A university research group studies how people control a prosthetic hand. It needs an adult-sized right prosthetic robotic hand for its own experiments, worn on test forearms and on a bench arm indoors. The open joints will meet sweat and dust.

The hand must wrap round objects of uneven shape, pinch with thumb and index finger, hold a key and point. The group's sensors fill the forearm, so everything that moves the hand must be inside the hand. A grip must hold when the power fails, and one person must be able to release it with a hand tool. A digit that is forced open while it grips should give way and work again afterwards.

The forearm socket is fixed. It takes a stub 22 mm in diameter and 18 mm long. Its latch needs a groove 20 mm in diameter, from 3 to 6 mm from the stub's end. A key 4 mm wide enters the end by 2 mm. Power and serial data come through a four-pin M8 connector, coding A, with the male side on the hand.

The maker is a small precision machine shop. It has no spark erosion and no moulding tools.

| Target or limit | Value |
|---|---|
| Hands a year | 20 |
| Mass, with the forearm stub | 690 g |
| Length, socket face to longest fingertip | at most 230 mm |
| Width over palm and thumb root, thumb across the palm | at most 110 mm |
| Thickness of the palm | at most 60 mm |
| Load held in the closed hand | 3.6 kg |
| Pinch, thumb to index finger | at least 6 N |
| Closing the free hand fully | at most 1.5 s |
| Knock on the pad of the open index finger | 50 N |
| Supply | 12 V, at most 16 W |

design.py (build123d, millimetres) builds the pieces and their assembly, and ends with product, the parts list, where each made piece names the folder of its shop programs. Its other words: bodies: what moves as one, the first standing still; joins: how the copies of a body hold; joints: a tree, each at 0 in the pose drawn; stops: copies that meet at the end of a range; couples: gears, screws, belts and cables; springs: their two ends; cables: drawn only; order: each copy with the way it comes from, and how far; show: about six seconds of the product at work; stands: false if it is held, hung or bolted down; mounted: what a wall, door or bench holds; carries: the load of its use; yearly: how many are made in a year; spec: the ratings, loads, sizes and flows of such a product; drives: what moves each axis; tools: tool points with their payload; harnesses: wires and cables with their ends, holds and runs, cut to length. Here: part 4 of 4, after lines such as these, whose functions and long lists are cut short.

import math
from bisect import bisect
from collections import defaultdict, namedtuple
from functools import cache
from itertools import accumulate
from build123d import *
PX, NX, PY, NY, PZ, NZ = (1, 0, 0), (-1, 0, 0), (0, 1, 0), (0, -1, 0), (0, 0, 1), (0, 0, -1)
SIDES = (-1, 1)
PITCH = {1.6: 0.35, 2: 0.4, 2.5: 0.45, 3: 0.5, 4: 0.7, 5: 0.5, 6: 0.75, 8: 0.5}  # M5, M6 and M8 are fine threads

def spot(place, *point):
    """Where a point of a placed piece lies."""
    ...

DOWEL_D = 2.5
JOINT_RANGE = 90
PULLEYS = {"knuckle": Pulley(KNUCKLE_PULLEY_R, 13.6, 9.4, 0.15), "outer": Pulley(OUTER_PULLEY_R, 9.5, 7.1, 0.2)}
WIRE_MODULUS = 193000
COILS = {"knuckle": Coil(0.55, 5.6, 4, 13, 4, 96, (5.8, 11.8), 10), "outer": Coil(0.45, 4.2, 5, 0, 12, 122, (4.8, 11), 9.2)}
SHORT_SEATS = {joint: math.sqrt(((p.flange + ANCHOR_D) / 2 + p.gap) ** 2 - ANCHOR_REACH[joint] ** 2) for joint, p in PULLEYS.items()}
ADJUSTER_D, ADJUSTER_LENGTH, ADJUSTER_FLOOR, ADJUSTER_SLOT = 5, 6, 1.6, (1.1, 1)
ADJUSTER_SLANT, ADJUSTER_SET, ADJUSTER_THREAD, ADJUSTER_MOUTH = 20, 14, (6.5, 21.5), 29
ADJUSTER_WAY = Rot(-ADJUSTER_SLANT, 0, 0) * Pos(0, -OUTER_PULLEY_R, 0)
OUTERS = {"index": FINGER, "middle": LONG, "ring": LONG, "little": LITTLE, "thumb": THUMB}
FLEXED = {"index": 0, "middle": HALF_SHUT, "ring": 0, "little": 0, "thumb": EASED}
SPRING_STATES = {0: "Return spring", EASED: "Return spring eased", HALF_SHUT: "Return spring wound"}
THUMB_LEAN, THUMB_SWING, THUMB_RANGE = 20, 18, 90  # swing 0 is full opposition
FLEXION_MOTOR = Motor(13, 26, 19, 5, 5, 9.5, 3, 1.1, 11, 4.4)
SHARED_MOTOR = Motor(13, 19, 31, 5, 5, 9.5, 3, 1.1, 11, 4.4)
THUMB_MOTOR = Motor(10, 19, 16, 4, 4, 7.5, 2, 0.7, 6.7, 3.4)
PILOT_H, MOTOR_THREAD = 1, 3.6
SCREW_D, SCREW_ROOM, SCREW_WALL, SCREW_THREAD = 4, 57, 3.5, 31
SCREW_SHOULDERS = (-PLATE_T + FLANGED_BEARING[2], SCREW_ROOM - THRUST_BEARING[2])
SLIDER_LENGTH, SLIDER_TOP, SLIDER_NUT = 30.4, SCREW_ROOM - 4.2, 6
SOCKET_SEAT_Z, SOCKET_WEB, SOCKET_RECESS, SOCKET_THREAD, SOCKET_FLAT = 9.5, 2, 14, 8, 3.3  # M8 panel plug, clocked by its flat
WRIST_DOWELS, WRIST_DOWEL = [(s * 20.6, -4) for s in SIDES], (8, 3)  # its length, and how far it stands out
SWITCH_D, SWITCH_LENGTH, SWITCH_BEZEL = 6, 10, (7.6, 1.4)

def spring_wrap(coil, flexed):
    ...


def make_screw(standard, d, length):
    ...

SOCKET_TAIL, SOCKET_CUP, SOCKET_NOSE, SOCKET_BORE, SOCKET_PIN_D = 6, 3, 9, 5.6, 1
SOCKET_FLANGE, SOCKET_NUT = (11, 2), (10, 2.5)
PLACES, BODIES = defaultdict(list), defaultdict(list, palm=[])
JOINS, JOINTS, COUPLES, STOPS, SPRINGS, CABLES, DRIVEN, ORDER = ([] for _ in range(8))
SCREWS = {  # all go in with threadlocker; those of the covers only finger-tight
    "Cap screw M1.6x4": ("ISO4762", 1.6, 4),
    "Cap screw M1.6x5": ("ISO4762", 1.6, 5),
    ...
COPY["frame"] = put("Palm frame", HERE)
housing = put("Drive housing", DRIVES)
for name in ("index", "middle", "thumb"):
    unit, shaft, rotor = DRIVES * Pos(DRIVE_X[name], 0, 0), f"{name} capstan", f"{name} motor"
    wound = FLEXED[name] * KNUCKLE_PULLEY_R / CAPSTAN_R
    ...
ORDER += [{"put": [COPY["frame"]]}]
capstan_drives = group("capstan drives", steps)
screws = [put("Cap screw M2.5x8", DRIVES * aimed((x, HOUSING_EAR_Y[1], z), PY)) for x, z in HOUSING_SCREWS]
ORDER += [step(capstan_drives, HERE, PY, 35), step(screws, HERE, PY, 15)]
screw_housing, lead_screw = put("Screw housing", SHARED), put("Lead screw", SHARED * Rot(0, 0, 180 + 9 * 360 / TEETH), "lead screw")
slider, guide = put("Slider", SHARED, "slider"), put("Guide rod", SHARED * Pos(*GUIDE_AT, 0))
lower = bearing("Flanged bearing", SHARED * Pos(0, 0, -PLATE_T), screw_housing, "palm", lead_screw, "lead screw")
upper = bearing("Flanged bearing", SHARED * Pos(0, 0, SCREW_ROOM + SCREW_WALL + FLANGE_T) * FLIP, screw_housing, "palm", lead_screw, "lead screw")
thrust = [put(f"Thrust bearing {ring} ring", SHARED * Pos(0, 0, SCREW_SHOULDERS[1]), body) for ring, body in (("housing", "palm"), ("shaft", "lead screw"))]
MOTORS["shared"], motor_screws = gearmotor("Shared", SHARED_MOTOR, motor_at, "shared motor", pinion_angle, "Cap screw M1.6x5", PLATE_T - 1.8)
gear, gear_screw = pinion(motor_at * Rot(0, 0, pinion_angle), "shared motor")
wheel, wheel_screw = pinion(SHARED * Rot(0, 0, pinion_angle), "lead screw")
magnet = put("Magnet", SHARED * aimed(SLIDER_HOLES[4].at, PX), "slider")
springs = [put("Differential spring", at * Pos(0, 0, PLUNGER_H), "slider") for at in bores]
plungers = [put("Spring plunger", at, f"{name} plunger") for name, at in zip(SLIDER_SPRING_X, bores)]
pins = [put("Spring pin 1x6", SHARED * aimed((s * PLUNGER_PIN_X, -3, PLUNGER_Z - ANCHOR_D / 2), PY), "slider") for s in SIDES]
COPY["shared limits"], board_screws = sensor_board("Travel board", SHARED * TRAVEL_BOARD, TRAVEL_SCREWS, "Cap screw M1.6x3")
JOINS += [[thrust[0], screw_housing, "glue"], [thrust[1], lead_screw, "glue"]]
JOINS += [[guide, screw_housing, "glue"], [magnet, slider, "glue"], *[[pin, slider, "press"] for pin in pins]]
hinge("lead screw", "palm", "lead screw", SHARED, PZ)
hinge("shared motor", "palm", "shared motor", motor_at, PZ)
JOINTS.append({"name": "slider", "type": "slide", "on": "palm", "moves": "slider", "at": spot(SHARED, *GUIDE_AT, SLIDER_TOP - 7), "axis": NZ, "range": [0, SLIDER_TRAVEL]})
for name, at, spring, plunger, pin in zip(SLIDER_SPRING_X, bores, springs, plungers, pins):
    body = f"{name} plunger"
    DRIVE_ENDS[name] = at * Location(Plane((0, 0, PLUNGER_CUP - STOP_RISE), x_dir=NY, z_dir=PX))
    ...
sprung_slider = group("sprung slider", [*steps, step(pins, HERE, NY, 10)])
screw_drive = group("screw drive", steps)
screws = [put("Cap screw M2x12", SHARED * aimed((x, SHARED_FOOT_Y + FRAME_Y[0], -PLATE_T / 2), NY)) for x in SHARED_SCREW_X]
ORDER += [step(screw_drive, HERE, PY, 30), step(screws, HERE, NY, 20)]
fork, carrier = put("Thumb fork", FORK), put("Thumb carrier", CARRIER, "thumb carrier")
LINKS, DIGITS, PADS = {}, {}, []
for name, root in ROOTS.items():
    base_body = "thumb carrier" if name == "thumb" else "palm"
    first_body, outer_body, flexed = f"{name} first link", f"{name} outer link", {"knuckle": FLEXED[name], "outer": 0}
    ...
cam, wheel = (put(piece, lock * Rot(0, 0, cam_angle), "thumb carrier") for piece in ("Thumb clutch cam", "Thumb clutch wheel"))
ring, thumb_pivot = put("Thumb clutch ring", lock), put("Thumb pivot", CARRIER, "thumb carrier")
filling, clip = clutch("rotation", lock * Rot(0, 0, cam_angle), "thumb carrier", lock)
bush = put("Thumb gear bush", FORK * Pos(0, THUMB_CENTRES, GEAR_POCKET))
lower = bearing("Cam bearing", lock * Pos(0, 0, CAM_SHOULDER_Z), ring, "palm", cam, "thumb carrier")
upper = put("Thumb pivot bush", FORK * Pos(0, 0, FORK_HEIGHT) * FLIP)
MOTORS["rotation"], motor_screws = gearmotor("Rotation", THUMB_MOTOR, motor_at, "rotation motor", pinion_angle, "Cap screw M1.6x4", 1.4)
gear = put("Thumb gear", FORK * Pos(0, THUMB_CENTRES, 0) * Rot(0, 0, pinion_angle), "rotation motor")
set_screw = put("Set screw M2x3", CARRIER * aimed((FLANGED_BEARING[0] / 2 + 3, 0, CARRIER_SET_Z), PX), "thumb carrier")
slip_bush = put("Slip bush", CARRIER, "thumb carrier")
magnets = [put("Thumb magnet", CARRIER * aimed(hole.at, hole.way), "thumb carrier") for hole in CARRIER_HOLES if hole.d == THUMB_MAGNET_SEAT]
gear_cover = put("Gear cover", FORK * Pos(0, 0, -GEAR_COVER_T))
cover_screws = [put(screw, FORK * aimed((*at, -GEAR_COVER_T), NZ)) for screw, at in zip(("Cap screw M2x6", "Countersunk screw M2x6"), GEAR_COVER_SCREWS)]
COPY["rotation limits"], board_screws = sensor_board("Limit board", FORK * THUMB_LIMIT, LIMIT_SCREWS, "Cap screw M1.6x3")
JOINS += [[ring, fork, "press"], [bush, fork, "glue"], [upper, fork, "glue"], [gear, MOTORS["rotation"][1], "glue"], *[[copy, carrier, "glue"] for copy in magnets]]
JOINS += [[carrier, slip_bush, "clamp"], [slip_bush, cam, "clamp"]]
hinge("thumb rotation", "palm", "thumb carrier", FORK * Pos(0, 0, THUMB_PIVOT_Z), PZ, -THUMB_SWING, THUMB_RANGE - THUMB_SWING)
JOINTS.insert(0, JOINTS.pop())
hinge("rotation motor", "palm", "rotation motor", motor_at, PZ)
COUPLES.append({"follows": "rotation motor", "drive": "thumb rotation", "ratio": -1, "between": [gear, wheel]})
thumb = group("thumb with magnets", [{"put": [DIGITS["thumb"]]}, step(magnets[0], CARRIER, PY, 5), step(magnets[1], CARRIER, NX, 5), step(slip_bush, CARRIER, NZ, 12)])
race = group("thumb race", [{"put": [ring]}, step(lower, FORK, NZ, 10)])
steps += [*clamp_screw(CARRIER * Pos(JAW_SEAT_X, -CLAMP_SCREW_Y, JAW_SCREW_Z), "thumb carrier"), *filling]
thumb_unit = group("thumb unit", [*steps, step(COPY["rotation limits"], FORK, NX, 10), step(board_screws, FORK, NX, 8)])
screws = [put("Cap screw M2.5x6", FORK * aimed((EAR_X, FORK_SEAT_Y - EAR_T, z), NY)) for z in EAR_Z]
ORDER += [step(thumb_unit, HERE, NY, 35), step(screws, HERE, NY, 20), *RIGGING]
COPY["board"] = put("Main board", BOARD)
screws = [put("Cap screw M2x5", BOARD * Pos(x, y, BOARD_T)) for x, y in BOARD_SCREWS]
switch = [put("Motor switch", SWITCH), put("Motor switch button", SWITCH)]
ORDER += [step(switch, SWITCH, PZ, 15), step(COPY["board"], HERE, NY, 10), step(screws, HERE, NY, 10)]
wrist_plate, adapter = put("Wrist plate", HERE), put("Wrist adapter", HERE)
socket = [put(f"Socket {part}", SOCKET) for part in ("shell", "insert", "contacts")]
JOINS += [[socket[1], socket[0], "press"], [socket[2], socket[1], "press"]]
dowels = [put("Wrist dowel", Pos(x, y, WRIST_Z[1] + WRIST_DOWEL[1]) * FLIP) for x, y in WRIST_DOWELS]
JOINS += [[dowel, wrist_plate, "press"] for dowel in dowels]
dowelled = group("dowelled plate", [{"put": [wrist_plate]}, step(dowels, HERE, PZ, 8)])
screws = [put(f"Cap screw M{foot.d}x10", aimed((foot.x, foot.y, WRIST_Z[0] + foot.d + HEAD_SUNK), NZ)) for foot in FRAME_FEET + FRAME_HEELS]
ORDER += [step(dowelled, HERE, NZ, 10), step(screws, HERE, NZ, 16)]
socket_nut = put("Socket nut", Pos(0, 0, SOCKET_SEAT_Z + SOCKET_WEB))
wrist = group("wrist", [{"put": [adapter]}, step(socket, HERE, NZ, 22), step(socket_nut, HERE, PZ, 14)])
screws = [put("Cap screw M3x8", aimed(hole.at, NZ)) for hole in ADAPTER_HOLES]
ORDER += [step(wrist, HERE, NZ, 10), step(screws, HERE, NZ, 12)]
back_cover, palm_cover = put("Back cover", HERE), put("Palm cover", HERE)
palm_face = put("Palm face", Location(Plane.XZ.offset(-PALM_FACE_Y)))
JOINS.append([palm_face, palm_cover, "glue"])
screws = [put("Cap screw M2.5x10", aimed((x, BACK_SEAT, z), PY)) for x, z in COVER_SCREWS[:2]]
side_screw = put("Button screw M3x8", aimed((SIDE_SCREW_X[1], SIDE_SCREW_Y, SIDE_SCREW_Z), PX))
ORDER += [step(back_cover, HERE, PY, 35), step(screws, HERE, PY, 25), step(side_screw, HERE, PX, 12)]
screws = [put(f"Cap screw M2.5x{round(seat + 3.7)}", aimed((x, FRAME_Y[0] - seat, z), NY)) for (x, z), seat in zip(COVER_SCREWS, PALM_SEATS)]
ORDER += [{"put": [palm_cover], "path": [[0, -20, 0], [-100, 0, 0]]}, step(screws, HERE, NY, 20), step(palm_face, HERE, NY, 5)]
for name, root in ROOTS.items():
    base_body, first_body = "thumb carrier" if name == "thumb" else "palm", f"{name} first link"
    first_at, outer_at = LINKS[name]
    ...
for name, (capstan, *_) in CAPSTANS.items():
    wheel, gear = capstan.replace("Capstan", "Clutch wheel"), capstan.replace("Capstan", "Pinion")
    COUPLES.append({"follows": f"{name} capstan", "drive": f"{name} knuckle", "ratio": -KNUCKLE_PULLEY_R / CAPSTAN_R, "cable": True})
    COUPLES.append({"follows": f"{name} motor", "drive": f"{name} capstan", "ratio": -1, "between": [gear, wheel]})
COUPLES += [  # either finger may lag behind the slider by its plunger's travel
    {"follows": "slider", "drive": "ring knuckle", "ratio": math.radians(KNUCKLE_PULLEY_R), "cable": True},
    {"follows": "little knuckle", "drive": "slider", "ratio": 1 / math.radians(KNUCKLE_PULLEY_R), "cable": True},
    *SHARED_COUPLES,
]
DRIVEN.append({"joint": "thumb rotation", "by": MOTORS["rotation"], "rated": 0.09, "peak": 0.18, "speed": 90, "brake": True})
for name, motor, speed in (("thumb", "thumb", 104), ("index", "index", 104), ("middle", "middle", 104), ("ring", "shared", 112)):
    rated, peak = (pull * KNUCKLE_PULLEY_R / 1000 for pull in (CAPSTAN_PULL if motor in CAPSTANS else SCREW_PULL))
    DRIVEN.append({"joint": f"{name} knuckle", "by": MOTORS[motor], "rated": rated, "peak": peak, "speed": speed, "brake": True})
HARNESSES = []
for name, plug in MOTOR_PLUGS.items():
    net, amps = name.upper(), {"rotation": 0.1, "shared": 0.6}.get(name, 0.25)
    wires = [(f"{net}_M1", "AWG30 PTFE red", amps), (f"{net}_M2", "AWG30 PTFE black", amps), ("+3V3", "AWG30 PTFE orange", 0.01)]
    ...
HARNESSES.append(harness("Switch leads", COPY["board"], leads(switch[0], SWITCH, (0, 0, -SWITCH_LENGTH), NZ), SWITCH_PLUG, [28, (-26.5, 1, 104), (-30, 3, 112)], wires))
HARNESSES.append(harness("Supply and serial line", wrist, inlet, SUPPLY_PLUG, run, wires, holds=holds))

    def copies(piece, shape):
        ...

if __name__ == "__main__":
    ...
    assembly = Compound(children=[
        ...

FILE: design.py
        *copies("Cap screw M1.6x4", make_screw(*SCREWS["Cap screw M1.6x4"])),  # Cap screw M1.6x4
        *copies("Cap screw M1.6x5", make_screw(*SCREWS["Cap screw M1.6x5"])),  # Cap screw M1.6x5
        *copies("Cap screw M1.6x3", make_screw(*SCREWS["Cap screw M1.6x3"])),  # Cap screw M1.6x3
        *copies("Cap screw M1.6x8", make_screw(*SCREWS["Cap screw M1.6x8"])),  # Cap screw M1.6x8
        *copies("Cap screw M2x5", make_screw(*SCREWS["Cap screw M2x5"])),  # Cap screw M2x5
        *copies("Cap screw M2x6", make_screw(*SCREWS["Cap screw M2x6"])),  # Cap screw M2x6
        *copies("Cap screw M2x8", make_screw(*SCREWS["Cap screw M2x8"])),  # Cap screw M2x8
        *copies("Cap screw M2x12", make_screw(*SCREWS["Cap screw M2x12"])),  # Cap screw M2x12
        *copies("Cap screw M2.5x6", make_screw(*SCREWS["Cap screw M2.5x6"])),  # Cap screw M2.5x6
        *copies("Cap screw M2.5x8", make_screw(*SCREWS["Cap screw M2.5x8"])),  # Cap screw M2.5x8
        *copies("Cap screw M2.5x10", make_screw(*SCREWS["Cap screw M2.5x10"])),  # Cap screw M2.5x10
        *copies("Cap screw M3x8", make_screw(*SCREWS["Cap screw M3x8"])),  # Cap screw M3x8
        *copies("Cap screw M3x10", make_screw(*SCREWS["Cap screw M3x10"])),  # Cap screw M3x10
        *copies("Cap screw M4x10", make_screw(*SCREWS["Cap screw M4x10"])),  # Cap screw M4x10
        *copies("Countersunk screw M2x6", make_screw(*SCREWS["Countersunk screw M2x6"])),  # Countersunk screw M2x6
        *copies("Button screw M3x8", make_screw(*SCREWS["Button screw M3x8"])),  # Button screw M3x8
        *copies("Set screw M2x3", make_screw(*SCREWS["Set screw M2x3"])),  # Set screw M2x3
        *copies("Set screw M2.5x3", make_screw(*SCREWS["Set screw M2.5x3"])),  # Set screw M2.5x3
    ])

ALUMINIUM, BRONZE, STAINLESS = "aluminium 7075-T6", "phosphor bronze", "stainless steel 303"
MADE = {
    **dict.fromkeys(["Palm frame", "Wrist plate", "Knuckle block", "First link", "Outer link", "Long outer link", "Little outer link", "Thumb outer link"], (ALUMINIUM, "aluminium")),
    **dict.fromkeys(["Thumb fork", "Gear cover", "Thumb carrier", "Drive housing", "Screw housing", "Capstan clamp"], (ALUMINIUM, "aluminium")),
    **dict.fromkeys(["Knuckle pulley", "Outer pulley", "Guide roller", "Lead screw", "Tendon stop"], (STAINLESS, "stainless steel")),
    **dict.fromkeys(["Thumb pivot", "Thumb gear"], ("alloy steel 42CrMo4", "blackened steel")),  # from quenched and tempered bar
    **dict.fromkeys(["Clutch wheel", "Thumb clutch wheel", "Slider", "Joint bush", "Shaft bush", "Thumb gear bush", "Cam bush", "Slip bush", "Capstan"], (BRONZE, "bronze")),
    **dict.fromkeys(["Clutch ring", "Thumb clutch ring", "Clutch cam", "Thumb clutch cam"], ("bearing steel 100Cr6", "steel")),
    **dict.fromkeys([*SPRING_STATES.values(), "Outer return spring"], ("stainless spring steel 301", "stainless steel")),
    **dict.fromkeys(["Clutch spring", "Differential spring"], ("spring steel", "steel")),  # shut in, in oil and grease
    "Wrist adapter": (ALUMINIUM, "aluminium"),  # hard-anodised; its sizes hold over the layer
    **dict.fromkeys(["Spring plunger", "Tendon adjuster", "Spring guide"], ("brass C360", "brass")),
    **dict.fromkeys(["Palm cover", "Back cover"], ("resin", "#dfe8e2 plastic")),
    **dict.fromkeys(["Main board", "Limit board", "Travel board"], ("FR4", "green")),
    "Pinion": ("steel C45", "blackened steel"),
    "Guide rod": ("hardened shaft steel", "steel"),
    **dict.fromkeys(["Palm face", "Outer link face", "Long outer link face", "Little outer link face", "Thumb outer link face"], ("nitrile rubber", "black plastic")),
    "Thumb pivot bush": (BRONZE, "bronze"),
}


def thread(male, d, start, end):
    return {"male": male, "d": d, "pitch": PITCH[d], "from": start, "to": end}


def bought_motor(kind, size, title, grams):
    threads = [thread(False, 1.6, (s * size.screws / 2, 0, 0), (s * size.screws / 2, 0, MOTOR_THREAD)) for s in SIDES]
    return {
        f"{kind} gearmotor": {"bought": title, "material": "steel", "finish": "nickel", "grams": grams, "threads": threads},
        f"{kind} gearmotor shaft": {"bought": title, "material": "steel", "finish": "steel", "grams": 0.08 * size.shaft**2},
    }


def bought_bearing(kind, title, grams, rings=("outer", "inner")):
    return {f"{kind} {ring} ring": {"bought": title, "material": "steel", "finish": "steel", "grams": grams * share} for ring, share in zip(rings, (0.75, 0.25))}


def bought_dowel(length):
    title = f"hardened dowel pin {DOWEL_D} m6 x {length}, stainless C1, ISO 8734"
    return {"bought": title, "material": "stainless steel 420", "finish": "stainless steel", "grams": 0.038 * length}


SWITCH_NAME = "subminiature latching push switch M6, 30 V 0.1 A, with leads"
SOCKET_NAME = "circular connector M8 A, 4 pins, male, panel, with flat, 30 V, 3 A"
PIECES = {
    **{piece: {"folder": piece.lower().replace(" ", "_"), "material": material, "finish": finish} for piece, (material, finish) in MADE.items()},
    **{piece: {"bought": f"{standard} M{d}x{length}", "finish": "stainless steel"} for piece, (standard, d, length) in SCREWS.items()},
    **bought_motor("Flexion", FLEXION_MOTOR, "DC gear motor 13 x 19, 12 V, planetary gearbox 491:1, 26 rpm, 0.3 N m, 0.45 N m peak, with encoder", 26),
    **bought_motor("Shared", SHARED_MOTOR, "DC gear motor 13 x 31, 12 V, planetary gearbox 9.7:1, 1010 rpm, 0.026 N m, 0.052 N m peak, with encoder", 32),
    **bought_motor("Rotation", THUMB_MOTOR, "DC gear motor 10 x 16, 12 V, planetary gearbox 1024:1, 15 rpm, 0.1 N m, 0.2 N m peak, with encoder", 15),
    **bought_bearing("Thrust bearing", "thrust ball bearing F3-8M, 3 x 8 x 3.5", 0.9, ("shaft", "housing")),
    **bought_bearing("Cam bearing", "flanged ball bearing MF84ZZ, 4 x 8 x 3", 0.64),
    **bought_bearing("Flanged bearing", "flanged ball bearing MF63ZZ, 3 x 6 x 2.5", 0.34),
    **{piece: bought_dowel(n) for piece, n in (("Knuckle pin", 16), ("Outer pin", 14), ("Wrist dowel", WRIST_DOWEL[0]))},
    "Roller pin": {"bought": "coiled spring pin ISO 8750 1.5 x 14, stainless", "material": "stainless steel", "finish": "stainless steel", "grams": 0.12},
    **{f"Spring pin 1x{n}": {"bought": f"slotted spring pin ISO 8752 1 x {n}, stainless", "material": "stainless steel", "finish": "stainless steel", "grams": 0.004 * n} for n in (6, 10, 14)},
    "Clutch roller": {"bought": "bearing roller 2.5 x 4, hardened and ground", "material": "steel", "finish": "steel", "grams": 0.15},
    "Conical washer": {"bought": "conical spring washer DIN 6796 2, 5 x 2.2 x 0.4, 630 N", "material": "spring steel", "finish": "blackened steel", "grams": 0.05},
    "Magnet": {"bought": "MAGNET 3x2"},
    "Thumb magnet": {"bought": "MAGNET 4x2"},
    "Circlip": {"bought": "DIN6799 2.3"},
    "Motor switch": {"bought": SWITCH_NAME, "material": "brass", "finish": "nickel", "grams": 1.5, "threads": [thread(True, SWITCH_D, (0, 0, 0), (0, 0, -SWITCH_LENGTH))]},
    "Motor switch button": {"bought": SWITCH_NAME, "material": "pa66", "finish": "#30384a plastic", "grams": 0.1},
    "Socket shell": {"bought": SOCKET_NAME, "material": "brass, nickel plated", "finish": "nickel", "grams": 4, "threads": [thread(True, SOCKET_THREAD, (0, 0, -SOCKET_TAIL), (0, 0, 0))]},
    "Socket nut": {"bought": "panel nut M8 x 0.5, 10 across flats", "material": "brass, nickel plated", "finish": "nickel", "grams": 0.8, "threads": [thread(False, SOCKET_THREAD, (0, 0, 0), (0, 0, SOCKET_NUT[1]))]},
    "Socket insert": {"bought": SOCKET_NAME, "material": "pa66", "finish": "black plastic", "grams": 0.2},
    "Socket contacts": {"bought": SOCKET_NAME, "material": "brass, gold plated", "finish": "gold", "grams": 0.45},
}
for piece in ("Button screw M3x8", "Countersunk screw M2x6", "Cap screw M1.6x8", "Cap screw M2x8"):  # class 10.9 or better; the other screws are A2
    PIECES[piece]["finish"] = "blackened steel"
PIECES["Lead screw"]["threads"] = [thread(True, SCREW_D, (0, 0, SCREW_SHOULDERS[1]), (0, 0, SCREW_SHOULDERS[1] - SCREW_THREAD))]
PIECES["Tendon adjuster"]["threads"] = [thread(True, ADJUSTER_D, (0, 0, 0), (0, 0, ADJUSTER_LENGTH))]
for size in OUTERS.values():
    PIECES[size.piece]["threads"] = [thread(False, ADJUSTER_D, *(spot(ADJUSTER_WAY, 0, 0, z) for z in ADJUSTER_THREAD))]
PIECES["Slider"]["threads"] = [thread(False, SCREW_D, (0, 0, SLIDER_TOP), (0, 0, SLIDER_TOP - SLIDER_NUT))]


def spring_rate(joint):
    """N mm a degree of a joint's two springs."""
    coil = COILS[joint]
    length = coil.r * math.radians(spring_wrap(coil, 0)) + (SHORT_SEATS[joint] + coil.seat) / 3
    return math.radians(2 * WIRE_MODULUS * math.pi * coil.wire**4 / 64 / length)


def bent(pull):
    """The angles of a free digit under a tendon's pull: the knuckle leads by 48 degrees, then both joints turn, and the outer one ends alone."""
    angles = {joint: pull * PULLEYS[joint].r / spring_rate(joint) - coil.preload for joint, coil in COILS.items()}
    return {joint: min(max(round(angle), 0), JOINT_RANGE) for joint, angle in angles.items()}


def grasp(seconds, swing, thumb=0, index=0, middle=0, ring=0):
    move = {"thumb rotation": swing - THUMB_SWING, "little outer": bent(ring)["outer"]}
    for name, pull in (("thumb", thumb), ("index", index), ("middle", middle), ("ring", ring)):
        move |= {f"{name} knuckle": bent(pull)["knuckle"] - FLEXED[name], f"{name} outer": bent(pull)["outer"]}
    return {"move": move, "seconds": seconds}


product = {
    "name": "Prosthetic hand",
    "yearly": 20,
    "pieces": PIECES,
    "bodies": BODIES,
    "joins": JOINS,
    "joints": JOINTS,
    "stops": STOPS,
    "couples": COUPLES,
    "springs": SPRINGS,
    "drives": DRIVEN,
    # The closed hand carries its payload on the palm and the locked tendons; a pad's load is what its motor lifts on the straight digit.
    "tools": [{"on": palm_cover, "at": (0, -50, 115), "payload_kg": 3.6}, *PADS],
    # Rails: +12V from the forearm's battery through the M8 plug, a 2 A fuse and a TVS diode, 1.285 A with four motors stalled, while the controller rests the thumb's rotation;
    #   VM, 12 V for the bridges, cut by the motor switch in the frame; +3V3 from the board's converter, 0.1 A.
    # Each of the five motors: a DRV8870 bridge with its current read, and limited to 0.21 A (capstans), 0.59 A (screw)
    #   or 0.065 A (thumb rotation); six leads carry motor and encoder.
    # Each drive's two Hall limit switches: four leads to inputs of the controller. Commands: serial line, 115200 baud.
    # The brakes are the clutches and the screw, and need no output.
    "cables": CABLES,
    "harnesses": HARNESSES,
    # Each tendon gets its first eye on the bench, and is threaded through its adjuster from the fingertip to the drive. With the digit
    # folded, the second eye is spliced in the open and its ball laid into capstan or plunger. A new one goes in with only a cover off.
    "order": ORDER,
    "show": [
        grasp(0.9, THUMB_RANGE),  # open flat
        grasp(1.1, 4, thumb=3.6, index=4.7, middle=4.9, ring=5.1),  # grip round a bottle
        grasp(0.8, 14, thumb=4.6, index=5.28, middle=3.7, ring=3.5),  # pinch
        grasp(0.8, 60, middle=3.7, ring=3.5),  # let go
        grasp(1.3, 60, middle=7.8, ring=7.8),  # point
        grasp(1.1, 33, thumb=4.8, index=5.35, middle=7.8, ring=7.8),  # key grip
        grasp(1.3, 45),
    ],
    "stands": False,
    "mounted": [adapter],
    "carries": [{"on": [palm_cover], "newtons": 70, "way": PY}],  # grip and payload, palm up
    "spec": {
        "grams": 690,  # the limit, with the forearm stub
        "volts": 12,
        "watts": 16,
        "loads": [{"on": PADS[0]["on"], "newtons": 50, "way": PY, "at": PADS[0]["at"]}],  # a knock on the open index finger
    },
}
